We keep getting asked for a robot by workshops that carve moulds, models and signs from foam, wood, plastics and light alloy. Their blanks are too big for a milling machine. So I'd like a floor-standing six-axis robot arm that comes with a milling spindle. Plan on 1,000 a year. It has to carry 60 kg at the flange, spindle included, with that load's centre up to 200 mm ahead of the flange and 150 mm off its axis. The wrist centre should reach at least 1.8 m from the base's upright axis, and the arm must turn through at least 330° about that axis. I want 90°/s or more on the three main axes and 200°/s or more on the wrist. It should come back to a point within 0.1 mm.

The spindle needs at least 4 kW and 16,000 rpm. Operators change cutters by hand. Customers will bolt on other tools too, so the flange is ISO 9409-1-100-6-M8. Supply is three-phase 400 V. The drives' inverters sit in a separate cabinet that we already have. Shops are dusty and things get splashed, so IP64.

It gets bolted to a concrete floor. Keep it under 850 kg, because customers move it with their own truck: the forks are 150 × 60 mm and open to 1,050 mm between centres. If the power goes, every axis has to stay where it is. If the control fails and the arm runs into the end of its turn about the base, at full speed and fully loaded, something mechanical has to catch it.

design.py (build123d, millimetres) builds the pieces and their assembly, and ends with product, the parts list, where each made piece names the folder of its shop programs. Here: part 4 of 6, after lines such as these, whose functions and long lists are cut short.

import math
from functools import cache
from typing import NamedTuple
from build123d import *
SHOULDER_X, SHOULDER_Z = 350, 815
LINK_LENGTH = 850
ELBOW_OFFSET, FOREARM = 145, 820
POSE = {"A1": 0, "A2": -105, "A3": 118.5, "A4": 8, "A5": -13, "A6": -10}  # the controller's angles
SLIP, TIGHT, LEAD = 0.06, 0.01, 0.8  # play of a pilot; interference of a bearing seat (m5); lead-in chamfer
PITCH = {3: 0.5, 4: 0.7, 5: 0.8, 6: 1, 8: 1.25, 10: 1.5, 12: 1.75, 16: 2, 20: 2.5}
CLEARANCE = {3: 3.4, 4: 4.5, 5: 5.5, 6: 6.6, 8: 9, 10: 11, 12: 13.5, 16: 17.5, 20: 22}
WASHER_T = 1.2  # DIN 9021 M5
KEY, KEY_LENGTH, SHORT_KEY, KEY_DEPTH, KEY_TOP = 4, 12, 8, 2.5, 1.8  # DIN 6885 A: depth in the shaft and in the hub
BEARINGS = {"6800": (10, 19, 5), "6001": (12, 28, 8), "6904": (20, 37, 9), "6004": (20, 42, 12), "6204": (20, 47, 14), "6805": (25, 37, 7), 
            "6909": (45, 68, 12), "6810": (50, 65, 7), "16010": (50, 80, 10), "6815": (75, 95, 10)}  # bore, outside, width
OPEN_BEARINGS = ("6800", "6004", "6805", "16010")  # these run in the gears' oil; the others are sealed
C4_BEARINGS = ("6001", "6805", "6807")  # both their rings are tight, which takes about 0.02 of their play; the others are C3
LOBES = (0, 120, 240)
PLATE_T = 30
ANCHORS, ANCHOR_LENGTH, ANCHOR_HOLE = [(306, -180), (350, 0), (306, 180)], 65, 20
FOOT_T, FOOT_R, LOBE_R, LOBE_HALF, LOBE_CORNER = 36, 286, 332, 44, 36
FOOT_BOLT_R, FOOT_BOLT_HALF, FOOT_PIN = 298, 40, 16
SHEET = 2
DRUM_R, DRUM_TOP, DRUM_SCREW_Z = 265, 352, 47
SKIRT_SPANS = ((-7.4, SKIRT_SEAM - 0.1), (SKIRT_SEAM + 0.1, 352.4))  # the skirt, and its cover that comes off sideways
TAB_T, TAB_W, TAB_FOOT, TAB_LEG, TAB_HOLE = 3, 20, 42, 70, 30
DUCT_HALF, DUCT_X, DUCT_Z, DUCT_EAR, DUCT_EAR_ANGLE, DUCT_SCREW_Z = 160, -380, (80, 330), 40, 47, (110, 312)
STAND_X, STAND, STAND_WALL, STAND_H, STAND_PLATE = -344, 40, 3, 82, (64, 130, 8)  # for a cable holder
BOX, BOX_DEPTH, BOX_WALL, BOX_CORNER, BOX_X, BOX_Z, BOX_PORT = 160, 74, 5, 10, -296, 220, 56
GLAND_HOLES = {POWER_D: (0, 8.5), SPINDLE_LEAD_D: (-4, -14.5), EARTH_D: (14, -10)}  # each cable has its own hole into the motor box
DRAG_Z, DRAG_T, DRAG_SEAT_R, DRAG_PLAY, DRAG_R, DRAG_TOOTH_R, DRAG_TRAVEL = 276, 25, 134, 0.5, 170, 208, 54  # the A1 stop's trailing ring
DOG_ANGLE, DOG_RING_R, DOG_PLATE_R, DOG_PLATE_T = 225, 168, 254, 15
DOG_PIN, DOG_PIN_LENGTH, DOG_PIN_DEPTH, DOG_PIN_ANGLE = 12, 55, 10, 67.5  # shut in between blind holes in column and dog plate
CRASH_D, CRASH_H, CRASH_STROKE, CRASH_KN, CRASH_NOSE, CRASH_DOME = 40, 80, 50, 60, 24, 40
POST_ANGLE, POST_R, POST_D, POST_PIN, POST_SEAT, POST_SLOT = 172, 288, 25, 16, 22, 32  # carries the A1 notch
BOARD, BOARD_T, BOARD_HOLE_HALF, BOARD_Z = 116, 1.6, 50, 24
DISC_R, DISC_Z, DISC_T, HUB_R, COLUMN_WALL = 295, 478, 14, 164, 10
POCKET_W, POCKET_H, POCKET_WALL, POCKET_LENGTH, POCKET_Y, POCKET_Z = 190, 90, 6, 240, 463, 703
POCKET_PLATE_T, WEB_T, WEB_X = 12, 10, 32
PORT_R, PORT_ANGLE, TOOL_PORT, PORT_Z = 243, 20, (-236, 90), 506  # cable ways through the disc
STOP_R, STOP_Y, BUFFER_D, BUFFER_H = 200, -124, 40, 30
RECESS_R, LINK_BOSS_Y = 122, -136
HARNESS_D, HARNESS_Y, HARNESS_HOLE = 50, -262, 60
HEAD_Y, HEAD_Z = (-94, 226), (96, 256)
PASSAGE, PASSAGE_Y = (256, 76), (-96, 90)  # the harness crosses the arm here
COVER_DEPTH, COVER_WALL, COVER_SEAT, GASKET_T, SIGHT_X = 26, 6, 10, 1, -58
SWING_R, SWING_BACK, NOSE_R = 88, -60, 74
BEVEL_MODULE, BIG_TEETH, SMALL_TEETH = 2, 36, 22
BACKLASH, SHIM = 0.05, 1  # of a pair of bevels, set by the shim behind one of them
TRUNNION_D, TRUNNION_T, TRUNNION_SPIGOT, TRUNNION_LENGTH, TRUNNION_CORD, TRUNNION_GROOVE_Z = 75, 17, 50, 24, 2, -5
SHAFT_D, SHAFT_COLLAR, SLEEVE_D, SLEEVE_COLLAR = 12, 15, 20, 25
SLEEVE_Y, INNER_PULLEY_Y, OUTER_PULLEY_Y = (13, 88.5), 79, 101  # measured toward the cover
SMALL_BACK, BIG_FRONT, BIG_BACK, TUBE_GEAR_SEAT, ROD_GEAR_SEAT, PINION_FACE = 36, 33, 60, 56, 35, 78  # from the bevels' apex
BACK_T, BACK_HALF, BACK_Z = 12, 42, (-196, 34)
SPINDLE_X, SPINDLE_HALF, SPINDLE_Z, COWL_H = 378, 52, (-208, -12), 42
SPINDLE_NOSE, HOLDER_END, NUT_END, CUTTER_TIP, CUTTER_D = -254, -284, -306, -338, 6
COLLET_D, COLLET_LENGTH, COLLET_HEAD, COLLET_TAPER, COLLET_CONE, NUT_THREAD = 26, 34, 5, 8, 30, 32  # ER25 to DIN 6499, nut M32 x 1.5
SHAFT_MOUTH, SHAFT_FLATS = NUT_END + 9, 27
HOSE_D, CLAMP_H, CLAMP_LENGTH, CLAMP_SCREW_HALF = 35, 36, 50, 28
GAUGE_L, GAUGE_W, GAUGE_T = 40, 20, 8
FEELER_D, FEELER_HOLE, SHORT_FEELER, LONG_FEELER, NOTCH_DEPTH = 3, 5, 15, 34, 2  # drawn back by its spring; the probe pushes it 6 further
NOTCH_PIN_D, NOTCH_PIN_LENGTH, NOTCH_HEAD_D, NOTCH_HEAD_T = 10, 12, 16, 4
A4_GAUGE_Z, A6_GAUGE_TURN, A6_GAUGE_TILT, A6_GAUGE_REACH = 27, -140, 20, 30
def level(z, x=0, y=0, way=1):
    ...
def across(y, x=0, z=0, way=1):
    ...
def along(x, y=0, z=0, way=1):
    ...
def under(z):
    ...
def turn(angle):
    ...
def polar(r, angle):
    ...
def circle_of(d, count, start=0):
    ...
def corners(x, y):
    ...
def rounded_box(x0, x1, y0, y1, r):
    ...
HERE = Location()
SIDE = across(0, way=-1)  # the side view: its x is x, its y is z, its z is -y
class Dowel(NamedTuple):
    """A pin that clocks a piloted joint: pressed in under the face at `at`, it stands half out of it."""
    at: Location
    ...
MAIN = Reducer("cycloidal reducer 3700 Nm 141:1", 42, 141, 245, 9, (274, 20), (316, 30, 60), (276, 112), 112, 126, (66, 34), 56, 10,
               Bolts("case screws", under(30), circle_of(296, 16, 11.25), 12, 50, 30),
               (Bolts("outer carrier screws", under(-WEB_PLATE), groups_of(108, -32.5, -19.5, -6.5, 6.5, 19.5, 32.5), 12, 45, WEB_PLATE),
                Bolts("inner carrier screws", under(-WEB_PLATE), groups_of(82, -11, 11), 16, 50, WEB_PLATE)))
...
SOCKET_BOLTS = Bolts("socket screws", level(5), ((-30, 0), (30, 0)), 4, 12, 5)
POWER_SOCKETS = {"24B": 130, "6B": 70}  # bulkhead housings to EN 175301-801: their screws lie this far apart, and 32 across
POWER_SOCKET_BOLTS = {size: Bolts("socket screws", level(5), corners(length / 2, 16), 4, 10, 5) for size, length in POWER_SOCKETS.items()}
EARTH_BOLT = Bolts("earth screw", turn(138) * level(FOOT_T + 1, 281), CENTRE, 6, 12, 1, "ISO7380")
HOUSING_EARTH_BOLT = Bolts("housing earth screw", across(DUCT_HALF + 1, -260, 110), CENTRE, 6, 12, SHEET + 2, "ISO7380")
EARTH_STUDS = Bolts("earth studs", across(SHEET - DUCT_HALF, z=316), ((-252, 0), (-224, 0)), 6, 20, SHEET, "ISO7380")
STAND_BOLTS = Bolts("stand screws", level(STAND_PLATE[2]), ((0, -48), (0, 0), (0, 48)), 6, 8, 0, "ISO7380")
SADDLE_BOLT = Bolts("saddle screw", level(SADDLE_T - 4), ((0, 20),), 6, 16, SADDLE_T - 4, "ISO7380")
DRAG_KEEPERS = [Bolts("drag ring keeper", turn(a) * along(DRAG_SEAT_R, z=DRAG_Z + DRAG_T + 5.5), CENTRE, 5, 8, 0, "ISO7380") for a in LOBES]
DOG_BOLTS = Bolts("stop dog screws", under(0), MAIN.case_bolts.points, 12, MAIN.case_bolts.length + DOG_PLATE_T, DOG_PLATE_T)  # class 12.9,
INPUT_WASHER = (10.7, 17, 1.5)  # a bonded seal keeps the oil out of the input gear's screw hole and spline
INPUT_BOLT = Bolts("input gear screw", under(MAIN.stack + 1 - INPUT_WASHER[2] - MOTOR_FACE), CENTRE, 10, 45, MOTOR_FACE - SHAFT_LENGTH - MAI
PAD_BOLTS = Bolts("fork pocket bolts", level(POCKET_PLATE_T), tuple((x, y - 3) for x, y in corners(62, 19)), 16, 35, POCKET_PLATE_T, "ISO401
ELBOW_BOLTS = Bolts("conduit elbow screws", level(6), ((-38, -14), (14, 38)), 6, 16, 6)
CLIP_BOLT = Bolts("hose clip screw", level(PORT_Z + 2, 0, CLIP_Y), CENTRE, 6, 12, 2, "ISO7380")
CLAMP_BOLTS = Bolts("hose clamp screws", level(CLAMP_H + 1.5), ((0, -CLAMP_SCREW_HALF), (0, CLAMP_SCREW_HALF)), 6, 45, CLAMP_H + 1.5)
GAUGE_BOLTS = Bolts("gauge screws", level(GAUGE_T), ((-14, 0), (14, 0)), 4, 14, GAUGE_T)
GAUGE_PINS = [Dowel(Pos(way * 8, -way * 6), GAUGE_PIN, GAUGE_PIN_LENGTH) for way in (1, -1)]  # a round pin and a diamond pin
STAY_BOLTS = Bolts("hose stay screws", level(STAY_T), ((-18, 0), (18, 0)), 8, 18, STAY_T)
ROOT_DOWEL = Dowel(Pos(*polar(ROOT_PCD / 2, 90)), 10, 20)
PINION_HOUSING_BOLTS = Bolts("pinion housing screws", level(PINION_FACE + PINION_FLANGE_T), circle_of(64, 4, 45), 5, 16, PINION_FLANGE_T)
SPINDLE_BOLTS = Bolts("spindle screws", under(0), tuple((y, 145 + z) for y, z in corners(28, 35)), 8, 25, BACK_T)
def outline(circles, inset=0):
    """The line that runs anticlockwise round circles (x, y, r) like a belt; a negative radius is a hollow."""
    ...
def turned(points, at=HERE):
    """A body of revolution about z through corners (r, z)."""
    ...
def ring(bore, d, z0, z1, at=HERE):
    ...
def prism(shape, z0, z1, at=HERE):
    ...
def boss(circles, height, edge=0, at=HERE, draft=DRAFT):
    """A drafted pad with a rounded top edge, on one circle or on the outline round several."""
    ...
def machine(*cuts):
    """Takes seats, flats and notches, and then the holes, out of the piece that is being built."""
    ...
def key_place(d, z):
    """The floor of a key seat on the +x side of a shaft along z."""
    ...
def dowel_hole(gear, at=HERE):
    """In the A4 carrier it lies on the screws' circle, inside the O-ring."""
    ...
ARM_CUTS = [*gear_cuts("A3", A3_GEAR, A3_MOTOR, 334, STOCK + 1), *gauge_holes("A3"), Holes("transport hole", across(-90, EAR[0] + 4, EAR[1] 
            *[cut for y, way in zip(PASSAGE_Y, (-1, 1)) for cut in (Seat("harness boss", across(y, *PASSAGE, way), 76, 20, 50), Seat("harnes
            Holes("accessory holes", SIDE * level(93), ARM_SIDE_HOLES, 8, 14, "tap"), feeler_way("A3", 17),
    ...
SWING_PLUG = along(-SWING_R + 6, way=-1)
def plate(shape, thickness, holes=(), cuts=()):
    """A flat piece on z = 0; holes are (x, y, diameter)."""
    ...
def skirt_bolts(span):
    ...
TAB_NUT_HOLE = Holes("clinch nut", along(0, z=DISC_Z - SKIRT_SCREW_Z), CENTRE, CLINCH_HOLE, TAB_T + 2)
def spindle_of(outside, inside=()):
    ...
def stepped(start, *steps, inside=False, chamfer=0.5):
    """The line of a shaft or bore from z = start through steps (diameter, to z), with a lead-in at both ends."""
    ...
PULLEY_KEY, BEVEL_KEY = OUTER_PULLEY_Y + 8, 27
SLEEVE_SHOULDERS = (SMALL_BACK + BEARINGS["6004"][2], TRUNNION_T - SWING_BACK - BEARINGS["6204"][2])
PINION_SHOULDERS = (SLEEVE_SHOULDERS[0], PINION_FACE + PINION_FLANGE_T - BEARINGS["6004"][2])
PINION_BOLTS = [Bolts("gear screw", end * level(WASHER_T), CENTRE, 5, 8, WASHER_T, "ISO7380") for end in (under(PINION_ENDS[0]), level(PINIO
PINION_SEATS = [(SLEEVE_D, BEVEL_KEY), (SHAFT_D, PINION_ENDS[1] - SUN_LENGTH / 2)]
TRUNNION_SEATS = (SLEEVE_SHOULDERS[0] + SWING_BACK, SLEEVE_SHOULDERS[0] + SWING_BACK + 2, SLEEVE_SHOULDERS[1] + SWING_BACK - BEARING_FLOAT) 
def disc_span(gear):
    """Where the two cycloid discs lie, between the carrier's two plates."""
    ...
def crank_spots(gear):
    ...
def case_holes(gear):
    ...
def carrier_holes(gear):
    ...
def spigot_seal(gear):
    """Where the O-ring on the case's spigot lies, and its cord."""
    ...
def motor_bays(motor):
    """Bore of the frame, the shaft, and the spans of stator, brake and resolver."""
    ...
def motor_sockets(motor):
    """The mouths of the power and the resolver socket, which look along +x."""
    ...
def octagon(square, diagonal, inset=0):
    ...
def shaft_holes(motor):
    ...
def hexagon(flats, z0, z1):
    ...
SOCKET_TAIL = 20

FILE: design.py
def make_power_socket(size):
    """A bulkhead housing with its gasket, insert and latch."""
    bolts, half = POWER_SOCKET_BOLTS[size], POWER_SOCKETS[size] / 2 - 5
    with BuildPart() as socket:
        add([prism(rounded_box(-half - 10, half + 10, -21.5, 21.5, 4), 0, bolts.grip), prism(rounded_box(-half, half, -21, 21, 4), 0, 28),
             prism(rounded_box(5 - half, half - 5, -17, 17, 5), -SOCKET_TAIL, 0)])
        add(prism(rounded_box(3 - half, half - 3, -18, 18, 3), 14, 28), mode=Mode.SUBTRACT)
        add([*[prism([(0, 14, 5), (18, 40, 4)], x - 1.5, x + 1.5, along(0)) for x in (-half, half)], ring(0, 6, -half, half, along(0, 18, 40))])
        machine(bolts.clear())
    return socket.part


def bend(d, rise, radius, run):
    """A round body that turns from +z to +x at the height `rise`, and runs on to x = run."""
    with BuildPart() as body:
        with BuildLine(Plane.XZ) as way:
            JernArc((0, rise - radius), (0, 1), radius, -90)
            Line((radius, rise), (run, rise))
        with BuildSketch(Plane.XY.offset(rise - radius)):
            Circle(d / 2)
        sweep(path=way.wire())
    return body.part.solid()


ELBOW_RISE, ELBOW_RUN, ELBOW_BEND, ELBOW_SHIFT, ELBOW_TURN = 42, 96, 90, -8, -75  # the harness starts its bend under the disc
BRANCH_BORE, BRANCH_H = 42, 70  # a motor's plug passes beside the other three leads
MOTOR_LEADS, HARNESS_SIDES = (12, 9), (-8, 14)  # power, resolver: a motor's lead, and where its harness lies in the elbow
BRANCH_SPOTS = {"A1": ((-8, 8), (8, 8)), "A2": ((-8, -8), (8, -8))}  # of these two leads in the branch
OUTLET_RISE, OUTLET_RUN, OUTLET_BEND = 32, 104, 46  # only single motor leads of 12 mm at most pass it


def make_conduit_elbow():
    """Its liner guards the cables in the disc, and the leads of the A1 and A2 motors leave by its branch."""
    way = turn(ELBOW_TURN) * Pos(ELBOW_SHIFT, 0)
    with BuildPart() as elbow:
        add([way * bend(HARNESS_D + 8, ELBOW_RISE, ELBOW_BEND, ELBOW_RUN), ring(0, BRANCH_BORE + 6, 0, BRANCH_H)])
        split(bisect_by=Plane.XY.offset(1))
        add(prism([(*polar(26, ELBOW_TURN), 31), (*ELBOW_BOLTS.points[1], 9), (0, 0, 34), (*ELBOW_BOLTS.points[0], 9)], 0, ELBOW_BOLTS.grip))
        add(ring(0, BRANCH_BORE, 0, BRANCH_H), mode=Mode.SUBTRACT)
        add(way * bend(HARNESS_D + 2, ELBOW_RISE, ELBOW_BEND, ELBOW_RUN + 1), mode=Mode.SUBTRACT)
        add(turned([(HARNESS_HOLE / 2, 0), (HARNESS_HOLE / 2 - 3, 0), (HARNESS_HOLE / 2 - 3, DISC_Z - PORT_Z - 1, 2), (HARNESS_HOLE / 2, DISC_Z - PORT_Z - 1)]))
        machine(ELBOW_BOLTS.clear())
    return elbow.part


def make_branch_grommet():
    """Laid round the four finished leads and pushed into the branch; the slit to each hole is drawn shut."""
    with BuildPart() as grommet:
        add(spindle_of(stepped(-12, (BRANCH_BORE, 0), (BRANCH_BORE + 6, 3))))
        for spots in BRANCH_SPOTS.values():
            for d, spot in zip(MOTOR_LEADS, spots):
                with Locations(spot):
                    Hole(d / 2)
    return grommet.part


def make_harness_outlet():
    with BuildPart() as outlet:
        add([bend(HARNESS_D + 6, OUTLET_RISE, OUTLET_BEND, OUTLET_RUN), ring(0, HARNESS_D + 10, OUTLET_RUN - 16, OUTLET_RUN - 4, along(0, z=OUTLET_RISE))])
        split(bisect_by=Plane.XY.offset(1))
        add(ring(0, 70, 0, 2))
        add(bend(HARNESS_D + 2, OUTLET_RISE, OUTLET_BEND, OUTLET_RUN + 1), mode=Mode.SUBTRACT)
        add(ring(HARNESS_D, HARNESS_HOLE, -14, 0))
    return outlet.part


def make_grommet(bore, seat, length, lip):
    with BuildPart() as grommet:
        add(spindle_of(stepped(-length, (seat, 0), (seat + 8, lip)), stepped(-length, (bore, lip), inside=True)))
    return grommet.part


def make_post_grommet():
    """Stays on the notch post with its flat side on the drum; a housing end slides into its groove."""
    reach = POST_R - DRUM_R
    with BuildPart() as grommet:
        for width, z, height in ((POST_SLOT + 8, -3, 3), (POST_SLOT, 0, SHEET), (POST_SLOT + 8, SHEET, 3)):
            with BuildSketch(Plane.XY.offset(z)):
                SlotCenterPoint((-reach, 0), (0, 0), width)
            extrude(amount=height)
        split(bisect_by=Plane.YZ.offset(-reach))
        Hole((POST_D - 1) / 2)
    return grommet.part


def make_conduit_flange():
    with BuildPart() as flange:
        add([ring(0, HARNESS_HOLE, -18, 30), prism(octagon(70, 70), 0, 8), ring(0, HARNESS_HOLE + 4, 18, 26)])
        Hole(HARNESS_D / 2 + 1)
    return flange.part


def make_belt_sight_cap():
    with BuildPart() as cap:
        add([spindle_of(stepped(-8, (36, 0), (46, 5), (10, 14))), hexagon(17, 13, 23)])
    return cap.part


def make_cable_gland():
    with BuildPart() as gland:
        add(spindle_of(stepped(-8, (50, 0), (58, 3))))
        for d, spot in GLAND_HOLES.items():
            with Locations(spot):
                Hole(d / 2)
    return gland.part


def make_hose_clamp():
    half = CLAMP_SCREW_HALF + 9
    with BuildPart() as clamp:
        add(prism([(half - 3, 3, 3), (half - 3, CLAMP_H, 3), (0, CLAMP_H, 35), (3 - half, CLAMP_H, 3), (3 - half, 3, 3)], -CLAMP_LENGTH / 2, CLAMP_LENGTH / 2, along(0)))
        chamfer([edge for face in clamp.faces().filter_by(Axis.X) for edge in face.edges()], 2)
        add(ring(0, HOSE_D + 1, -CLAMP_LENGTH, CLAMP_LENGTH, along(0, z=CLAMP_H)), mode=Mode.SUBTRACT)
        machine(CLAMP_BOLTS.sunk(11, 30), CLAMP_BOLTS.clear())
    return clamp.part


CLIP_REACH, CLIP_H = 36, 31


def make_hose_clip():
    with BuildPart() as clip:
        add([ring(HARNESS_D + 1, HARNESS_D + 10, -10, 10, along(0, CLIP_REACH, CLIP_H)), prism(rounded_box(-10, 10, -9, CLIP_REACH + 4, 3), 0, CLIP_BOLT.grip)])
        Hole(CLEARANCE[6] / 2)
    return clip.part


# ================================================================ bought spindle, on its own axis
SPINDLE_MOUNT = along(BACK_X - SPINDLE_X)
SPINDLE_GLAND = (SPINDLE_HALF + 22, -22, SPINDLE_Z[1] - 52)


def spindle_outline(inset=0):
    back, side = BACK_X + BACK_T - SPINDLE_X, SPINDLE_HALF - 5
    half = [(side + 6, side - 12, 5), (side - 6, side, 5), (back + 38, side, 5), (back + 5, side - 3, 5)]
    return [(x, y, r - inset) for x, y, r in half + [(x, -y, r) for x, y, r in half[::-1]]]


def spindle_seams(z0, z1):
    return [ring(0, 2.4, z0, z1, Pos(-21, side * SPINDLE_HALF)) for side in (-1, 1)]


def make_spindle_body():
    with BuildPart() as body:
        add(prism(spindle_outline(), *SPINDLE_Z))
        Hole(41)
        add([ring(0, 12, *SPINDLE_Z, Pos(x, y)) for x, y in corners(26, SPINDLE_HALF + 5.5)], mode=Mode.SUBTRACT)
        add(spindle_seams(*SPINDLE_Z), mode=Mode.SUBTRACT)
        machine(SPINDLE_BOLTS.on(SPINDLE_MOUNT).tapped())
    return body.part


def make_spindle_cowl():
    with BuildPart() as cowl:
        add(Solid.make_loft([level(z) * outline([(x * share, y * share, r) for x, y, r in spindle_outline()]) for z, share in ((0, 1), (COWL_H - 10, 0.99), (COWL_H, 0.82))], ruled=True))
        add([ring(0, 78, 0, COWL_H - 3), *spindle_seams(0, COWL_H)], mode=Mode.SUBTRACT)
        with BuildSketch(), GridLocations(9, 0, 6, 1):  # the fan's inlet
            SlotOverall(52, 4, rotation=90)
        extrude(amount=COWL_H, mode=Mode.SUBTRACT)
    return cowl.part


def make_spindle_nose():
    with BuildPart() as nose:
        add([spindle_of(stepped(SPINDLE_NOSE, (62, SPINDLE_NOSE + 8), (76, SPINDLE_Z[0] - 4), chamfer=2)), prism(rounded_box(-44, 44, -44, 44, 20), SPINDLE_Z[0] - 7, SPINDLE_Z[0])])
        add([ring(0, 31, SPINDLE_NOSE, SPINDLE_Z[0]), ring(0, 55, SPINDLE_NOSE + 12, SPINDLE_Z[0])], mode=Mode.SUBTRACT)
        with Locations((0, 0, SPINDLE_NOSE + 15)), PolarLocations(38, 4, 20):  # spanner slots
            Box(7, 14, 14, mode=Mode.SUBTRACT)
    return nose.part


def collet_point(z):
    """A point of the collet's outline: its head lies in the nut's cone, its taper in the shaft."""
    past = z - NUT_END - COLLET_HEAD
    return COLLET_D / 2 - abs(past) * math.tan(math.radians(COLLET_TAPER if past > 0 else COLLET_CONE)), z


def make_spindle_shaft():
    """It ends in the collet's seat, and a spanner holds it by two flats while the cutter is changed."""
    floor = NUT_END + COLLET_LENGTH + 2
    with BuildPart() as shaft:
        add(spindle_of(stepped(SHAFT_MOUTH, (NUT_THREAD, HOLDER_END + 12), (38, HOLDER_END + 17), (33, HOLDER_END + 22), (38, SPINDLE_NOSE - 2),
                               (30, SPINDLE_Z[0] + 30), (47, SPINDLE_Z[1] - 46), (30, SPINDLE_Z[1] + 10), (72, SPINDLE_Z[1] + 24))))
        add(spindle_of([collet_point(SHAFT_MOUTH), collet_point(floor)]), mode=Mode.SUBTRACT)
        with Locations((0, 0, HOLDER_END + 3)), PolarLocations(SHAFT_FLATS / 2, 2):
            Box(NUT_THREAD, NUT_THREAD, 9, align=(Align.MIN, Align.CENTER, Align.MIN), mode=Mode.SUBTRACT)
    return shaft.part


def make_spindle_terminal_box():
    x, y, z = SPINDLE_GLAND
    with BuildPart() as terminal:
        add(boss(rounded_box(y - 20, y + 20, SPINDLE_Z[0] + 4, z - 22, 5), 32, 3, along(SPINDLE_HALF + 6)))
        add(boss(rounded_box(y - 22, y + 22, z - 82, z - 72, 3), 35, 0, along(SPINDLE_HALF + 6)))
        add([prism([(x - 10, z - 94, 3), (x, z - 92, 4), (x + 12, z - 74, 3), (x - 2, z - 76, 4)], -1, 3, across(y + side * 21 + 1, way=-1)) for side in (-1, 1)])  # the plug's latch
    return terminal.part


def make_spindle_gland():
    with BuildPart() as gland:
        add([hexagon(24, -22, -12), spindle_of(stepped(-14, (23, 0), chamfer=3))])
        Hole(8)
    return gland.part


def make_collet():
    """Drawn closed on the cutter; its slits run in from both ends in turn."""
    with BuildPart() as collet:
        add(spindle_of([collet_point(NUT_END + z) for z in (0, COLLET_HEAD, COLLET_LENGTH)], [((CUTTER_D - TIGHT) / 2, NUT_END + z) for z in (0, COLLET_LENGTH)]))
        for z, start in ((NUT_END - 4, 0), (NUT_END + 4, 45)):
            with BuildSketch(Plane.XY.offset(z)), PolarLocations(COLLET_D / 2, 4, start):
                Rectangle(COLLET_D - 2, 0.6)
            extrude(amount=COLLET_LENGTH, mode=Mode.SUBTRACT)
    return collet.part


def make_collet_nut():
    with BuildPart() as nut:
        cone = [collet_point(NUT_END + z) for z in (0, COLLET_HEAD)]
        add(spindle_of(stepped(NUT_END, (42, HOLDER_END), chamfer=2), [*cone, *[(NUT_THREAD / 2, z) for z in (NUT_END + COLLET_HEAD, HOLDER_END)]]))
        add([ring(0, 5, NUT_END, NUT_END + 12, Pos(*spot)) for spot in circle_of(42, 6)], mode=Mode.SUBTRACT)
    return nut.part


def make_cutter():
    with BuildPart() as cutter:
        add(turned([(0, CUTTER_TIP), (0.3, CUTTER_TIP), (CUTTER_D / 2, CUTTER_TIP + 14), (CUTTER_D / 2, HOLDER_END + 4), (0, HOLDER_END + 4)]))
        add(Pos(-CUTTER_D, 0.1, CUTTER_TIP) * Solid.make_box(2 * CUTTER_D, CUTTER_D, 16), mode=Mode.SUBTRACT)  # the cutting face of a taper engraving cutter
    return cutter.part


def make_resolver_board():
    return plate(rounded_box(-BOARD / 2, BOARD / 2, -BOARD / 2, BOARD / 2, 4), BOARD_T, [(x, y, 3.2) for x, y in BOARD_BOLTS.points])


# ================================================================ the links' frames in the working pose
FRAME = {"base": level(PLATE_T) * turn(-90)}
FRAME["column"] = FRAME["base"] * turn(POSE["A1"])
FRAME["link"] = FRAME["column"] * Pos(SHOULDER_X, 0, SHOULDER_Z) * Rot(0, POSE["A2"] + 90, 0)
FRAME["arm"] = FRAME["link"] * Pos(0, 0, LINK_LENGTH) * Rot(0, POSE["A3"] - 90, 0)
FRAME["wrist"] = FRAME["arm"] * Pos(FOREARM, 0, ELBOW_OFFSET) * Rot(POSE["A4"], 0, 0)
FRAME["swing"] = FRAME["wrist"] * Rot(0, POSE["A5"], 0)
FRAME["flange"] = FRAME["swing"] * Rot(POSE["A6"], 0, 0)

ORANGE, BLACK, PALE, BRIGHT = "#f25c12 paint", "#141416 paint", "#c8d0bc paint", "steel"
IRON, CAST_ALLOY, ALLOY = "ductile iron", "aluminium A356", "aluminium 6061-T6"  # arm housing, wrist root, fork and swing housing are A356-T6, heat-treated before any cut
STEEL, STRONG_STEEL, SHAFT_STEEL = "mild steel S235", "structural steel S355", "alloy steel 42CrMo4"
PULLEY_STEEL = "steel C45"  # a pulley that holds a bearing grows with heat as that bearing does
PIECES, PLACES, BODIES, JOINS, JOINTS, COUPLES, DRIVES, ORDER = {}, {}, {body: [] for body in FRAME}, [], [], [], [], []
CARRIER = {body: body for body in FRAME}  # the link in whose frame a body's pieces are placed


def made(piece, material, finish):
    PIECES[piece] = {"folder": piece.lower().replace(" ", "_"), "material": material, "finish": finish}
    return piece


def bought(piece, label, finish=BRIGHT, grams=0, material="steel", threads=()):
    PIECES[piece] = {"bought": label, "finish": finish, **({"material": material, "grams": round(grams, 1)} if grams else {}), **({"threads": list(threads)} if threads else {})}
    return piece


def thread(male, d, pitch, at, length):
    return {"male": male, "d": d, "pitch": pitch, "from": tuple(at.position), "to": tuple((at * level(-length)).position)}


def threads_of(*holes):
    return [thread(False, hole.d, hole.pitch, hole.at * Pos(*spot), hole.depth) for hole in holes if hole.kind == "tap" for spot in hole.points]


def put(piece, body, *places):
    """Places copies of a piece on a body, and gives their names."""
    copies = PLACES.setdefault(piece, [])
    names = [f"{piece}-{len(copies) + k + 1}" for k in range(len(places))]
    copies += [FRAME[CARRIER[body]] * place for place in places]
    BODIES[body] += names
    return names


def heading(place, way=(0, 0, 1)):
    return tuple(round(v, 6) for v in (place * Pos(way)).position - place.position)


def place_of(copy):
    piece, _, number = copy.rpartition("-")
    return PLACES[piece][int(number) - 1]


def fit(steps, copies, travel=0, way=(0, 0, 1), join=None):
    """A step of assembly: the copies come from `way` in the first one's own frame, from behind if the travel is negative."""
    steps.append({"put": copies, **({"from": heading(place_of(copies[0]), Vector(way) * math.copysign(1, travel)), "travel": abs(travel)} if travel else {})})
    if join:
        JOINS.extend([copy, join[0][0], join[1]] for copy in copies)
    return copies


def then(steps, move):
    """A further move on the way out of the last step, in its first copy's frame."""
    step = steps[-1]
    step["path"] = [tuple(Vector(step.pop("from")) * step.pop("travel")), heading(place_of(step["put"][0]), move)]


def fit_group(steps, name, group, place, travel, further=None):
    """What was built aside comes from the z of `place`; `further` is a second move on the way out."""
    first = Vector(heading(place)) * travel
    steps += [{"group": name, "steps": group}, {"put": [f"@{name}"], **({"path": [tuple(first), heading(place, further)]} if further else {"from": tuple(first.normalized()), "travel": abs(travel)})}]


def screw(steps, body, bolts, finish="blackened steel"):
    # every screw goes in with medium thread locker
    kind = {"ISO4762": "Cap screw", "ISO7380": "Button screw", "ISO4017": "Hexagon bolt", "ISO4026": "Set screw"}[bolts.standard]
    size, coat = f"M{bolts.size}x{bolts.length}", {ORANGE: " painted", "zinc steel": " zinc"}.get(finish, "")
    return fit(steps, put(bought(f"{kind} {size}{coat}", f"{bolts.standard} {size}", finish), body, *bolts.places()), bolts.length + 1)


def screw_and_nut(steps, body, bolts):
    screw(steps, body, bolts, "zinc steel")
    fit(steps, put(bought("Nut M6", "ISO4032 M6", "zinc steel"), body, *[place * under(0) for place in bolts.places(-bolts.grip)]), 12)


def press_dowels(steps, body, seat, *pins, out=0):
    # pins (m6 in H7) and grommets are drawn at their nominal size, without their oversize
    _, d, length = pins[0]
    fit(steps, put(bought(f"Dowel {d}x{length}", f"ISO2338 {d}x{length}"), body, *[pin.at * level(-length / 2) for pin in pins]), out or length, join=(seat, "press"))


def diamond_pin(steps, body, seat, pin, out=0):
    """It is relieved along its x, toward what centres the joint, so it only clocks."""
    at, d, length = pin
    piece = bought(f"Diamond pin {d}x{length}", f"diamond locating pin {d}x{length}, hardened and ground, shank p6, head {d - SLIP:g}", BRIGHT, round(d * d * length / 190, 1))
    fit(steps, put(piece, body, at * level(-length / 2)), out or length, join=(seat, "press"))


def dowel(steps, body, gear, at, seat, out=0):
    diamond_pin(steps, body, seat, Dowel(at * Pos(*dowel_hole(gear).points[0]), gear.dowel, 2 * gear.dowel), out)


def key(steps, body, at, shaft, d, z, length=KEY_LENGTH):
    piece = bought("Parallel key" if length == KEY_LENGTH else "Short key", f"parallel key DIN 6885 A {KEY}x{KEY}x{length}", BRIGHT, 0.12 * length)
    fit(steps, put(piece, body, at * key_place(d, z)), 3.5, join=(shaft, "press"))


def lip_seal(steps, name, size, body, at, travel, seat):
    piece = bought(name, "radial shaft seal {}x{}x{} FKM".format(*size), "black rubber", (size[1] ** 2 - size[0] ** 2) * size[2] / 900, "rubber FKM")
    fit(steps, put(piece, body, at), travel, join=(seat, "press"))


def shim(steps, body, at, bore, d, travel):
    fit(steps, put(bought(f"Shim {bore}x{d}", f"shim ring DIN 988 {bore}x{d}, picked about {SHIM} thick for the backlash"), body, at), travel)


def bearing(steps, size, at, travel, inner, outer, outer_at=None):
    """A ball bearing between two bodies; inner and outer are (body, the copy that the ring is pressed to, if any)."""
    label = f"ball bearing {size}{'' if size in OPEN_BEARINGS else '-2RS'} {'C4' if size in C4_BEARINGS else 'C3'} " + "x".join(map(str, BEARINGS[size]))
    rings = [put(bought(f"Bearing {size} {side} ring", label), body, place)[0] for side, body, place in (("inner", inner[0], at), ("outer", outer[0], outer_at or at))]
    JOINS.extend([ring, seat, "press"] for ring, seat in zip(rings, (inner[1], outer[1])) if seat)
    fit(steps, rings, travel)


def hinge(name, on, moves, at, **more):
    """A joint about the z of `at`, which is given in the frame of the link that carries the moving body's pieces."""
    place = FRAME[CARRIER[moves]] * at
    JOINTS.append({"name": name, "type": "hinge", "on": on, "moves": moves, "at": tuple(place.position), "axis": heading(place), **more})


def rotor(name, on, at, **more):
    """A shaft that turns in a link."""
    CARRIER[name], BODIES[name] = on, []
    hinge(name, on, name, at, **more)
    return name


def couple(follows, drive, between, **how):
    COUPLES.append({"follows": follows, "drive": drive, "between": [copies[0] for copies in between], **how})


def reducer(steps, name, gear, axis, case, carrier, pinion, travel):
    """case, carrier and pinion are (body, place); gives the input gear, which goes in with its shaft unless it has bearings of its own."""
    part = lambda what, share, finish=BRIGHT, holes=(), material="steel": bought(f"{name} {what}", gear.label, finish, 1000 * gear.kg * share, material, threads_of(*holes))
    (low, high), shell = disc_span(gear), 0.18 if gear.hub == MAIN.hub else 0.3
    cranks = put(part("crank", 0.02), carrier[0], *[carrier[1] * Pos(*spot) for spot in crank_spots(gear)])
    sun = put(part("input gear", 0.01 if gear in (BEND, TWIST) else 0.02), *pinion)
    # the A4 unit's spigot is too short for an O-ring: its joint to the fork has flange sealant
    o_ring = put(part("O-ring", 0.0004, "black rubber", material="rubber FKM"), case[0], case[1] * level(spigot_seal(gear)[0])) if gear is not ROLL else []
    inner = put(part("input bearing", 0.007), carrier[0], *[carrier[1] * level(z) for z in ROLL_BEARINGS]) if gear is ROLL else []
    fit(steps, [*put(part("case", shell, ORANGE, case_holes(gear)), *case), *put(part("carrier", 0.74 - shell, BRIGHT, carrier_holes(gear)), *carrier), *put(part("discs", 0.15), *carrier), *cranks, *(sun if inner else []),
                *put(part("main bearing", 0.014), case[0], case[1] * level(low - gear.stack / 8), case[1] * level(high)),
                *put(part("seal", 0.002, "black rubber", material="rubber FKM"), case[0], case[1] * level(gear.neck[1])), *o_ring, *inner], travel)
    couple(pinion[0], axis, (sun, cranks), ratio=gear.ratio, unit=True)
    return sun


def motor(steps, name, size, body, at, shaft, travel):
    """A servomotor whose rotor is shaft = (body, place); gives its stator and rotor."""
    sockets = [thread(False, PLUG_THREAD, 1, mouth, 10) for mouth in motor_sockets(size)]
    part = lambda what, share, finish=BRIGHT, material="steel", threads=(): bought(f"{name} {what}", size.label, finish, 1000 * size.kg * share, material, threads)
    frame, stator, turning = put(part("frame", 0.25, BLACK, "aluminium", sockets), body, at), put(part("stator", 0.36, "copper"), body, at), put(part("rotor", 0.24, threads=threads_of(*shaft_holes(size))), *shaft)
    fit(steps, [*frame, *stator, *turning, *put(part("brake", 0.11, "blackened steel"), body, at), *put(part("resolver", 0.01, "copper"), body, at * level(motor_bays(size)[4][0])),
                *put(part("bearing", 0.015), body, at * level(0.02 * size.length), at * level(0.775 * size.length))], travel)
    return stator + turning


def bolt_motor(steps, body, size, at):
    screw(steps, body, size.bolts.on(at))
    for kind, label, mouth in zip(("Power plug", "Resolver plug"), ("keyed M23 power plug 6-pole 630 V 30 A", "keyed M23 signal plug 12-pole"), motor_sockets(size)):
        fit(steps, put(bought(kind, label, "nickel", 110, "brass", [thread(True, PLUG_THREAD, 1, HERE, 8)]), body, at * mouth), 10)


def main_motor(steps, name, size, axis, body, at, gear_at, sun, travel):
    """A main axis' motor goes in with its input gear screwed on, which enters the seal from the dry side."""
    unit, shaft = [], gear_at * level(MOTOR_FACE)
    by = motor(unit, name, size, body, at, (f"{axis} rotor", shaft), 0)
    fit(unit, sun, -SHAFT_LENGTH)
    washer = bought("Input screw seal", "self-centring bonded sealing washer M10, steel with FKM lip", "zinc steel", 1.4)
    fit(unit, put(washer, f"{axis} rotor", *INPUT_BOLT.on(shaft).places(-INPUT_WASHER[2])), 5)
    screw(unit, f"{axis} rotor", INPUT_BOLT.on(shaft))
    fit_group(steps, f"{axis} motor", unit, FRAME[body] * at, travel)
    bolt_motor(steps, body, size, at)
    return by


def drive(axis, by, rated, peak, speed, **more):
    """Rated: stall torque x ratio x 0.8, less 5% a belt and 3% a bevel pair, and no more than the reducer's rating."""
    DRIVES.append({"joint": axis, "by": by, "rated": rated, "peak": peak, "speed": speed, "brake": True, **more})


def oil_plugs(steps, body, *places, finish="zinc steel"):
    name = "Oil plug painted" if finish == ORANGE else "Oil plug"
    fit(steps, put(bought(name, "screw plug DIN 908 M12x1.5 with seal", finish, 11, "steel", [thread(True, 12, 1.5, HERE, 10)]), body, *places), 11)


def oil_chamber(steps, axis, body, at, housing):
    """The input seal and the two plugs in the motor face of a main gear."""
    lip_seal(steps, "Input seal", INPUT_SEAL, body, at * under(-4), -20, housing)
    oil_plugs(steps, body, *[at * Pos(*spot) for spot in OIL_PLUGS[axis]])


def cartridge(steps, body, at, feeler):
    name = "Gauge cartridge" if feeler == LONG_FEELER else "Short gauge cartridge"
    fit(steps, put(bought(name, f"zeroing gauge cartridge M8 with sprung {feeler} mm feeler and cap", "nickel", 14, "steel", [thread(True, 8, 1.25, HERE, 7)]), body, at), feeler + 1)


def gauge_pins(steps, body, at, seat):
    """A round pin places a gauge holder, and a diamond pin clocks it."""
    first, second = GAUGE_PINS
    x, y, _ = first.at.position - second.at.position
    press_dowels(steps, body, seat, first.on(at))
    diamond_pin(steps, body, seat, second._replace(at=at * second.at * turn(math.degrees(math.atan2(y, x)))))


def gauge(steps, body, at, feeler=LONG_FEELER, holder="Gauge holder", reach=0):
    fit(steps, put(made(holder, ALLOY, "aluminium"), body, at), 10)
    screw(steps, body, GAUGE_BOLTS.on(at), "zinc steel")
    cartridge(steps, body, at * level(GAUGE_T, 0, reach), feeler)


def notch_pin(steps, body, at, seat):
    fit(steps, put(made("Notch pin", SHAFT_STEEL, "zinc steel"), body, at), NOTCH_PIN_LENGTH + 4, join=(seat, "press"))


def buffers(steps, body, seats, name="Stop buffer", size=(BUFFER_D, BUFFER_H, 10, 12)):
    piece = bought(name, "polyurethane stop buffer {}x{} with stud M{}".format(*size), "black rubber", size[0] ** 2 * size[1] / 800, "rubber", [thread(True, size[2], PITCH[size[2]], HERE, size[3])])
    for seat in seats:
        fit(steps, put(piece, body, seat), size[3] + 1)


def hose_clamp(steps, body, at):
    fit(steps, put(bought("Hose clamp", "system holder for corrugated conduit NW 29", "black plastic", 140, "PA6"), body, at), 20)
    screw(steps, body, CLAMP_BOLTS.on(at))


def hose_stay(steps, body, at):
    fit(steps, put(made("Hose stay", STEEL, BLACK), body, at), 20)
    screw(steps, body, STAY_BOLTS.on(at))
    hose_clamp(steps, body, at * STAY_CLAMP)


def clinch_nuts(steps, body, sheet, *places):
    nut = bought("Clinch nut", "self-clinching nut M6", "zinc steel", 2.6, "steel", [thread(False, 6, 1, level(4.1), 5.5)])
    fit(steps, put(nut, body, *places), 4, join=(sheet, "press"))


def saddles(steps, body, places):
    for at in places:
        fit(steps, put(bought("Cable saddle", "heavy-duty screw-down saddle with ribbed band for conduit NW 48", "black plastic", 18, "PA6"), body, at), 60)
        screw(steps, body, SADDLE_BOLT.on(at), "zinc steel")


def grommet(piece, label, grams):
    return bought(piece, label, "black rubber", grams, "rubber NBR")

# ================================================================ assembly, from the base outward
def build_base():
    steps, drum, housing = [], [], []
    duct = fit(housing, put(made("Connection housing", STEEL, BLACK), "base", HERE))
    for z, way in zip(DUCT_Z, (-1, 1)):  # TIG corner seams
        end = fit(housing, put(made("Housing end", STEEL, BLACK), "base", level(z - SHEET * (way > 0))), 10 * way, join=(duct, "weld"))
    stand = fit(housing, put(made("Stand tube", STEEL, BLACK), "base", level(DUCT_Z[1], STAND_X)), 10, join=(end, "weld"))
    top = level(DUCT_Z[1] + STAND_H, STAND_X)
    fit(housing, put(made("Stand plate", STEEL, BLACK), "base", top), 10, join=(stand, "weld"))
    screw(housing, "base", STAND_BOLTS.on(top), "zinc steel")
    screw_and_nut(housing, "base", EARTH_STUDS)
    sockets = {"Motor box": [("Motor socket", "modular heavy-duty socket size 24B IP65 690 V: 6 x 70 A, 3 x 40 A, 9 x 16 A, 12 x 10 A + PE", 420, BOX_REAR, POWER_SOCKET_BOLTS["24B"]),
                             ("Spindle socket", "modular heavy-duty socket size 6B IP65 690 V: 3 x 40 A, 2 x 10 A + PE", 190, BOX_BOTTOM, POWER_SOCKET_BOLTS["6B"])],
               "Resolver box": [("Data socket", "keyed round data socket 17-pole IP65 24 V", 160, BOX_REAR, SOCKET_BOLTS)]}
    for (name, fittings), box in zip(sockets.items(), BOXES):
        fit(housing, put(made(name, CAST_ALLOY, BLACK), "base", box), 20)
        fit(housing, put(bought("Bonded seal", "bonded sealing washer M6", "zinc steel", 0.5), "base", *BOX_BOLTS.on(box).places(-BONDED_SEAL[2])), BOX_DEPTH)
        screw_and_nut(housing, "base", BOX_BOLTS.on(box))
        fit(housing, put(grommet(f"{name} grommet", f"sealing cable entry 50 mm IP65 that grips each cable of the {name.lower()}", 14), "base", box * level(BOX_WALL)), BOX_DEPTH, join=([f"{name}-1"], "press"))
        if name == "Resolver box":
            fit(housing, put(made("Resolver board", "FR4", "green"), "base", box * level(BOARD_Z)), BOX_DEPTH)
            screw(housing, "base", BOARD_BOLTS.on(box), "zinc steel")
        for piece, label, grams, at, bolts in fittings:
            fit(housing, put(bought(piece, label, "aluminium", grams, "aluminium"), "base", box * at), 25)
            screw(housing, "base", bolts.on(box * at), "zinc steel")
        fit(housing, put(made("Lid gasket", "rubber NBR", "black rubber"), "base", box * level(BOX_DEPTH)), 20)  # gaskets are drawn free; their screws squeeze them by a fifth
        fit(housing, put(made("Box lid", CAST_ALLOY, BLACK), "base", box * level(GASKET_T)), 20)
        screw(housing, "base", LID_BOLTS.on(box * level(GASKET_T)), "zinc steel")
    lug = bought("Earth lug", "ring cable lug M6 for 16 mm2", "brass", 1.5, "copper")  # only its ring is drawn; the paint under it is scraped off
    for place in (HOUSING_EARTH_BOLT.at * level(-1), HOUSING_EARTH_BOLT.at * under(-1 - SHEET)):
        fit(housing, put(lug, "base", place), 10)
    screw_and_nut(housing, "base", HOUSING_EARTH_BOLT)
    sheet = fit(drum, put(made("Cable drum", STEEL, BLACK), "base", HERE))
    for bolts in DUCT_BOLTS:
        clinch_nuts(drum, "base", sheet, *[place * under(0) for place in bolts.places(-bolts.grip - SLIP)])
    frame = fit(steps, put(made("Base frame", IRON, ORANGE), "base", HERE))
    dowel(steps, "base", MAIN, A1_GEAR, frame)
    drag = rotor("A1 drag ring", "base", HERE, range=[-DRAG_TRAVEL, DRAG_TRAVEL])
    fit(steps, put(made("Drag ring", SHAFT_STEEL, "blackened steel"), drag, DRAG_AT), 45)
    for bolts in DRAG_KEEPERS:
        screw(steps, "base", bolts, "zinc steel")
    saddles(steps, "base", TRAY_SADDLES)
    fit_group(steps, "drum", drum, FRAME["base"], 320)
    for bolts in DRUM_BOLTS:
        screw(steps, "base", bolts, "zinc steel")
    post = fit(steps, put(made("Notch post", SHAFT_STEEL, "blackened steel"), "base", POST_AT), 330, join=(frame, "press"))
    for z in (DUCT_Z[0], DUCT_Z[1] - SHEET):
        seal = grommet("Post grommet", f"slide-in grommet {POST_D - 1}/{POST_SLOT} for an open slot in {SHEET} mm sheet", 9)
        fit(steps, put(seal, "base", POST_AT * level(z - FOOT_T)), POST_LENGTH, join=(post, "press"))
    fit_group(steps, "connection housing", housing, FRAME["base"] * POST_AT * along(0), 120)
    for bolts in DUCT_BOLTS:
        screw(steps, "base", bolts, "zinc steel")
    fit(steps, put(lug, "base", *EARTH_BOLT.places(-1)), 10)
    screw(steps, "base", EARTH_BOLT, "zinc steel")
    return steps


def build_pedestal():
    """The column is built upside down, and the base is lowered onto its reducer."""
    steps, dog = [], []
    column = fit(steps, put(made("Rotating column", IRON, ORANGE), "column", HERE))
    gauge_pins(steps, "column", GAUGES["A1"], column)  # pressed into the bare casting, where an anvil backs the disc
    notch_pin(steps, "column", NOTCH_PINS["A2"], column)
    for axis, at in (("A1", A1_MOTOR), ("A2", A2_MOTOR)):
        oil_chamber(steps, axis, "column", at, column)
    pin = bought("Dog pin", f"hardened dowel pin ISO 8734 {DOG_PIN}x{DOG_PIN_LENGTH}", BRIGHT, 53)
    fit(steps, put(pin, "column", *[DOG_AT * level(DOG_PLATE_T - DOG_PIN_DEPTH + 0.5, *spot) for spot in DOG_PINS]), -20, join=(column, "press"))
    reducer(steps, "Main reducer", MAIN, "A1", ("column", A1_GEAR), ("base", A1_GEAR), (rotor("A1 rotor", "column", A1_GEAR * under(0)), A1_GEAR), -200)
    oil_plugs(steps, "column", A1_GEAR * CASE_DRAIN)
    holder = fit(dog, put(made("Dog plate", STRONG_STEEL, BLACK), "column", DOG_AT))
    fit(dog, put(made("Stop dog", STRONG_STEEL, BLACK), "column", DOG_AT * DOG_BLOCK_AT), -20, join=(holder, "weld"))  # 8 mm MAG fillet weld all round
    label = f"one-shot crash buffer {CRASH_D}x{CRASH_H} with stud M10, aluminium crush tube and steel nose: {CRASH_KN} kN over {CRASH_STROKE} mm, {CRASH_KN * CRASH_STROKE} J"
    for seat in DOG_SEATS:
        fit(dog, put(bought("Crash buffer", label, "aluminium", 160, "aluminium", [thread(True, 10, PITCH[10], HERE, 12)]), "column", DOG_AT * seat), 13)
    saddles(dog, "column", [DOG_AT * at for at in DOG_SADDLES])
    fit_group(steps, "A1 stop dog", dog, FRAME["column"], -30)
    screw(steps, "column", DOG_BOLTS.on(DOG_AT))
    for k, tab in enumerate(TABS):
        bracket = []
        angle = fit(bracket, put(made("Skirt bracket", STEEL, "zinc steel"), "column", tab))
        clinch_nuts(bracket, "column", angle, tab * TAB_NUT_HOLE.at * under(-TAB_T))
        fit_group(steps, f"skirt bracket {k + 1}", bracket, FRAME["column"] * tab, 20)
        screw(steps, "column", TAB_BOLT.on(tab), "zinc steel")
    fit(steps, put(made("Column skirt", STEEL, BLACK), "column", HERE), -220)
    fit(steps, put(made("Skirt strap", STEEL, "zinc steel"), "column", HERE), -220)
    for bolts in skirt_bolts(SKIRT_SPANS[0]):
        screw(steps, "column", bolts, "zinc steel")
    fit_group(steps, "base", build_base(), FRAME["base"], -80)
    for bolts in MAIN.carrier_bolts:
        screw(steps, "base", bolts.on(A1_GEAR))
    fit(steps, put(made("Skirt cover", STEEL, BLACK), "column", HERE), 60, (0, -1, 0))  # the cable loop is laid and changed with it and the connection housing off
    for bolts in skirt_bolts(SKIRT_SPANS[1]):
        screw(steps, "column", bolts, "zinc steel")
    return steps


def build_floor(steps):
    plates = fit(steps, put(made("Floor plate", STEEL, "#3a3a40 paint"), "base", *[turn(a) * level(-PLATE_T) for a in LOBES]))
    anchors = [turn(a) * Pos(*spot) for a in LOBES for spot in ANCHORS]
    studs = fit(steps, put(bought("Anchor stud", f"ROD M16x{ANCHOR_LENGTH}", "zinc steel"), "base", *[at * level(ANCHOR_LENGTH - PLATE_T) for at in anchors]), 40)
    pins = bought("Locating pin", f"ISO2338 {FOOT_PIN}x45"), bought("Flat-sided pin", f"flat-sided dowel pin {FOOT_PIN}x45, hardened and ground, shank s6, head g6", BRIGHT, 60)
    for pin, spot, floor_plate in zip(pins, circle_of(2 * FOOT_BOLT_R, 3)[1:], plates[1:]):
        fit(steps, put(pin, "base", level(-27, *spot) * turn(90)), 30, join=([floor_plate], "press"))
    fit_group(steps, "pedestal", build_pedestal(), FRAME["base"], 60)
    for a in LOBES:
        screw(steps, "base", FOOT_BOLTS.on(turn(a)))
    # the plates float on their anchors until the base is bolted to them
    for piece, z in ((bought("Washer M16", "ISO7089 M16", "zinc steel"), 0), (bought("Nut M16", "ISO4032 M16", "zinc steel"), 3)):
        for a in LOBES:
            fit(steps, put(piece, "base", *[turn(a) * level(z, *spot) for spot in ANCHORS]), 40)
            then(steps, (400, 0, 0))
    return plates + studs


PROTECTORS = [((184, 461, 417), (0.86, -0.16, -0.49)), ((418, 275, 438), (0.26, -0.7, 0.67))]  # place on the hose, its direction
HARNESS_PROTECTORS = [((-100, -327, -152), (0.15, -0.25, 0.95)), ((-95, -335, -120), (0.15, -0.25, 0.95))]


def build_shoulder(steps):
    by = main_motor(steps, "Main motor", BIG_MOTOR, "A1", "column", A1_MOTOR, A1_GEAR, ["Main reducer input gear-1"], 560)
    drive("A1", by, 3000, 7400, 128)
    sun = reducer(steps, "Shoulder reducer", SHOULDER, "A2", ("column", A2_GEAR), ("link", A2_CARRIER), (rotor("A2 rotor", "column", A2_GEAR), A2_GEAR), -200)
    screw(steps, "column", MAIN.case_bolts.on(A2_GEAR))
    by = main_motor(steps, "Main motor", BIG_MOTOR, "A2", "column", A2_MOTOR, A2_GEAR, sun, 280)
    drive("A2", by, 3690, 9000, 102)
    buffers(steps, "column", [stop.seat for stop in A2_STOPS])
    gauge(steps, "column", GAUGES["A1"])
    fit(steps, put(bought("Conduit elbow", "flanged long-radius elbow for corrugated conduit NW 48, with a branch of 42 mm bore", "black plastic", 130, "PA6"), "column", ELBOW_AT), 40)
    screw(steps, "column", ELBOW_BOLTS.on(ELBOW_AT))
    insert = grommet("Branch grommet", f"slit sealing insert {BRANCH_BORE} mm that grips two leads of {MOTOR_LEADS[0]} and two of {MOTOR_LEADS[1]} mm", 20)
    fit(steps, put(insert, "column", ELBOW_AT * level(BRANCH_H)), 20, join=(["Conduit elbow-1"], "press"))
    fit(steps, put(grommet("Cable grommet", "cable grommet 16/22", 5), "column", level(PORT_Z + 2, *TOOL_PORT)), 20, join=(["Rotating column-1"], "press"))
    fit(steps, put(bought("Hose clip", "rubber-lined P-clip DIN 3016 50 mm", "black rubber", 45), "column", *CLIP_BOLT.places(-CLIP_BOLT.grip)), 80, (0, -1, 0))
    screw(steps, "column", CLIP_BOLT, "zinc steel")
    hose_clamp(steps, "column", COLUMN_CLAMP)
    hose_stay(steps, "column", FRONT_STAY)
    blank = bought("Rating plate", "self-adhesive aluminium rating plate {}x{}x{}".format(*RATING_PLATE), "aluminium", 6, "aluminium")
    fit(steps, put(blank, "column", RATING_AT), 10, join=(["Rotating column-1"], "glue"))
    for side, pad in zip(("left", "right"), PADS):
        pocket = []
        flange = fit(pocket, put(made("Pocket flange", STEEL, BLACK), "column", pad))
        webs = [pad * Plane((x + WEB_T / 2, 0, POCKET_PLATE_T), x_dir=(0, 0, 1), z_dir=(-1, 0, 0)).location for x in (-WEB_X, WEB_X)]
        webs = fit(pocket, put(made("Pocket web", STEEL, BLACK), "column", *webs), 20, (1, 0, 0), (flange, "weld"))  # MAG fillet welds
        tube = fit(pocket, put(made("Fork pocket", STEEL, BLACK), "column", along(-POCKET_LENGTH / 2, math.copysign(POCKET_Y, pad.position.Y), POCKET_Z)), 100, (0, 1, 0))
        JOINS.extend([web, tube[0], "weld"] for web in webs)
        fit_group(steps, f"{side} fork pocket", pocket, FRAME["column"] * pad, 30)
        screw(steps, "column", PAD_BOLTS.on(pad), "zinc steel")
    link = []
    casting = fit(link, put(made("Link arm", IRON, ORANGE), "link", HERE))
    for at in (A2_CARRIER, A3_CARRIER):
        dowel(link, "link", MAIN, at, casting)
    for at in (level(RECESS_R - 4, 0, HARNESS_Y, -1), level(LINK_LENGTH - RECESS_R + 4, 0, HARNESS_Y)):
        fit(link, put(grommet("Harness grommet", "conduit grommet NW 48", 40), "link", at), 30, join=(casting, "press"))
    for stay in STAYS:
        hose_stay(link, "link", stay)
    gauge_pins(link, "link", GAUGES["A2"], casting)
    gauge(link, "link", GAUGES["A2"])
    notch_pin(link, "link", NOTCH_PINS["A3"], casting)
    fit_group(steps, "link arm", link, FRAME["link"] * SIDE, 60)
    for bolts in MAIN.carrier_bolts:
        screw(steps, "link", bolts.on(A2_CARRIER), ORANGE)


OUTLET_AT = across(PASSAGE_Y[1], *PASSAGE) * turn(194)


def build_arm(steps):
    arm = []
    housing = fit(arm, put(made("Arm housing", CAST_ALLOY, ORANGE), "arm", HERE))
    gauge_pins(arm, "arm", GAUGES["A3"], housing)
    press_dowels(arm, "arm", housing, ROOT_DOWEL.on(ROOT_AT))
    oil_chamber(arm, "A3", "arm", A3_MOTOR, housing)
    sun = reducer(arm, "Main reducer", MAIN, "A3", ("arm", A3_CASE), ("link", A3_CARRIER), (rotor("A3 rotor", "arm", A3_GEAR * under(0)), A3_GEAR), -200)
    oil_plugs(arm, "arm", A3_CASE * CASE_DRAIN, finish=ORANGE)
    screw(arm, "arm", MAIN.case_bolts.on(A3_GEAR), ORANGE)
    by = main_motor(arm, "Elbow motor", ELBOW_MOTOR, "A3", "arm", A3_MOTOR, A3_GEAR, sun, 260)
    drive("A3", by, 2000, 5600, 128)
    buffers(arm, "arm", [stop.seat for stop in A3_STOPS])
    gauge(arm, "arm", GAUGES["A3"])
    fit(arm, put(grommet("Conduit flange", "flanged conduit grommet NW 48", 70), "arm", across(PASSAGE_Y[0], *PASSAGE, -1)), 30, join=(housing, "press"))
    fit(arm, put(grommet("Harness outlet", "90 degree conduit boot NW 48", 90), "arm", OUTLET_AT), 30, join=(housing, "press"))
    fit(arm, put(grommet("Belt sight cap", "expanding plug 36 mm with its screw", 12), "arm", across(HEAD_Y[1] - 1, -150, 172)), 15, join=(housing, "press"))
    fit_group(steps, "arm", arm, FRAME["arm"] * A3_GEAR, 60)
    for bolts in MAIN.carrier_bolts:
        screw(steps, "link", bolts.on(A3_CARRIER), ORANGE)


def small_bevel(steps, body, apex, shaft, housing_body):
    """The open bearing, the shim, the key and the gear on the inner end of a sleeve or of the pinion shaft."""
    bearing(steps, "6004", apex * level(SMALL_BACK), -40, (body, shaft[0]), (housing_body, None))
    shim(steps, body, apex * level(SMALL_BACK - SHIM), SLEEVE_D, 28, -25)
    key(steps, body, apex, shaft, SLEEVE_D, BEVEL_KEY)
    return fit(steps, put(bevel("Sleeve bevel gear", SMALL_TEETH, "bore 20 with keyway", 75), body, apex), -25, join=(shaft, "press"))


def bevel(piece, teeth, bore, grams):
    return bought(piece, f"Zerol mitre bevel gear module {BEVEL_MODULE}, {teeth} teeth, case-hardened and ground, {bore}", BRIGHT, grams)


def build_trunnion(name, body, shaft, at):
    """A trunnion with its seals, sleeve and bevel gear; with 300 N on each belt the 6204 carries 1.1 kN."""
    steps, inner, apex = [], [], at * level(SWING_BACK)
    trunnion = fit(steps, put(made("Trunnion", SHAFT_STEEL, BRIGHT), body, at))
    fit(steps, put(bought("Trunnion O-ring", f"O-ring 46x{TRUNNION_CORD} FKM", "black rubber", 1, "rubber FKM"), body, at * level(TRUNNION_GROOVE_Z)), -24)
    lip_seal(steps, "Sleeve seal", SLEEVE_SEAL, body, at * under(TRUNNION_SEATS[1] + SLEEVE_SEAL[2]), -30, trunnion)
    sleeve = fit(inner, put(made("Bevel sleeve", SHAFT_STEEL, BRIGHT), shaft, apex))
    lip_seal(inner, "Shaft seal", SHAFT_SEAL, shaft, apex * under(SLEEVE_Y[0] + SHAFT_SEAL[2]), 6, sleeve)
    bearing(inner, "6204", apex * level(SLEEVE_SHOULDERS[1]), 30, (shaft, sleeve[0]), (body, None))
    fit_group(steps, f"{name} sleeve", inner, FRAME[body] * at, 70)
    return steps, sleeve, small_bevel(steps, shaft, apex, sleeve, body)


def build_swing():
    steps, pinion, inner, axis = [], [], [], along(0) * turn(180 / SMALL_TEETH)
    body = rotor("A6 input", "swing", along(0))
    fit(pinion, put(made("Pinion housing", SHAFT_STEEL, BRIGHT), "swing", along(0)))
    shaft = fit(inner, put(made("A6 pinion shaft", SHAFT_STEEL, BRIGHT), body, axis))
    bearing(inner, "6004", axis * level(PINION_SHOULDERS[1]), 50, (body, shaft[0]), ("swing", None))
    fit_group(pinion, "A6 pinion shaft", inner, FRAME["swing"] * axis, 70)
    gear = small_bevel(pinion, body, axis, shaft, "swing")
    key(pinion, body, axis, shaft, *PINION_SEATS[1])
    housing = fit(steps, put(made("Swing housing", CAST_ALLOY, ORANGE), "swing", HERE))
    gauge_pins(steps, "swing", GAUGES["A6"], housing)
    fit_group(steps, "A6 pinion", pinion, FRAME["swing"] * along(0), 110)
    screw(steps, "swing", PINION_HOUSING_BOLTS.on(along(0)))
    sun = reducer(steps, "A6 reducer", TWIST, "A6", ("swing", A6_GEAR), ("flange", A6_GEAR), (body, A6_GEAR * turn(-180 / SMALL_TEETH)), -40)
    fit(pinion, sun, -30, join=(shaft, "press"))
    washers = bought("Bevel washer", "mudguard washer 5.3x25x1.2", "zinc steel", 4.4), bought("Keeper washer", "large washer DIN 9021 5.3x15x1.2", "zinc steel", 1.5)
    for washer, bolt in zip(washers, PINION_BOLTS):
        fit(pinion, put(washer, body, axis * bolt.at * level(-WASHER_T)), 5)
        screw(pinion, body, bolt.on(axis), "zinc steel")
    screw(steps, "swing", TWIST.case_bolts.on(A6_GEAR), ORANGE)
    sun = reducer(steps, "A5 reducer", BEND, "A5", ("swing", A5_GEAR), ("wrist", A5_GEAR), (rotor("A5 input", "swing", across(0)), A5_GEAR), -40)
    screw(steps, "swing", BEND.case_bolts.on(A5_GEAR), ORANGE)
    oil_plugs(steps, "swing", SWING_PLUG)
    gauge(steps, "swing", GAUGES["A6"], holder="A6 gauge holder", reach=A6_GAUGE_REACH)
    return steps, gear, sun


TUBE_LINE = along(-FOREARM)  # the drive shafts' axis, in the wrist's frame
TUBE_PHASE, ROD_PHASE = 180 / BIG_TEETH, 180 / SMALL_TEETH  # half a tooth, so that the bevels mesh
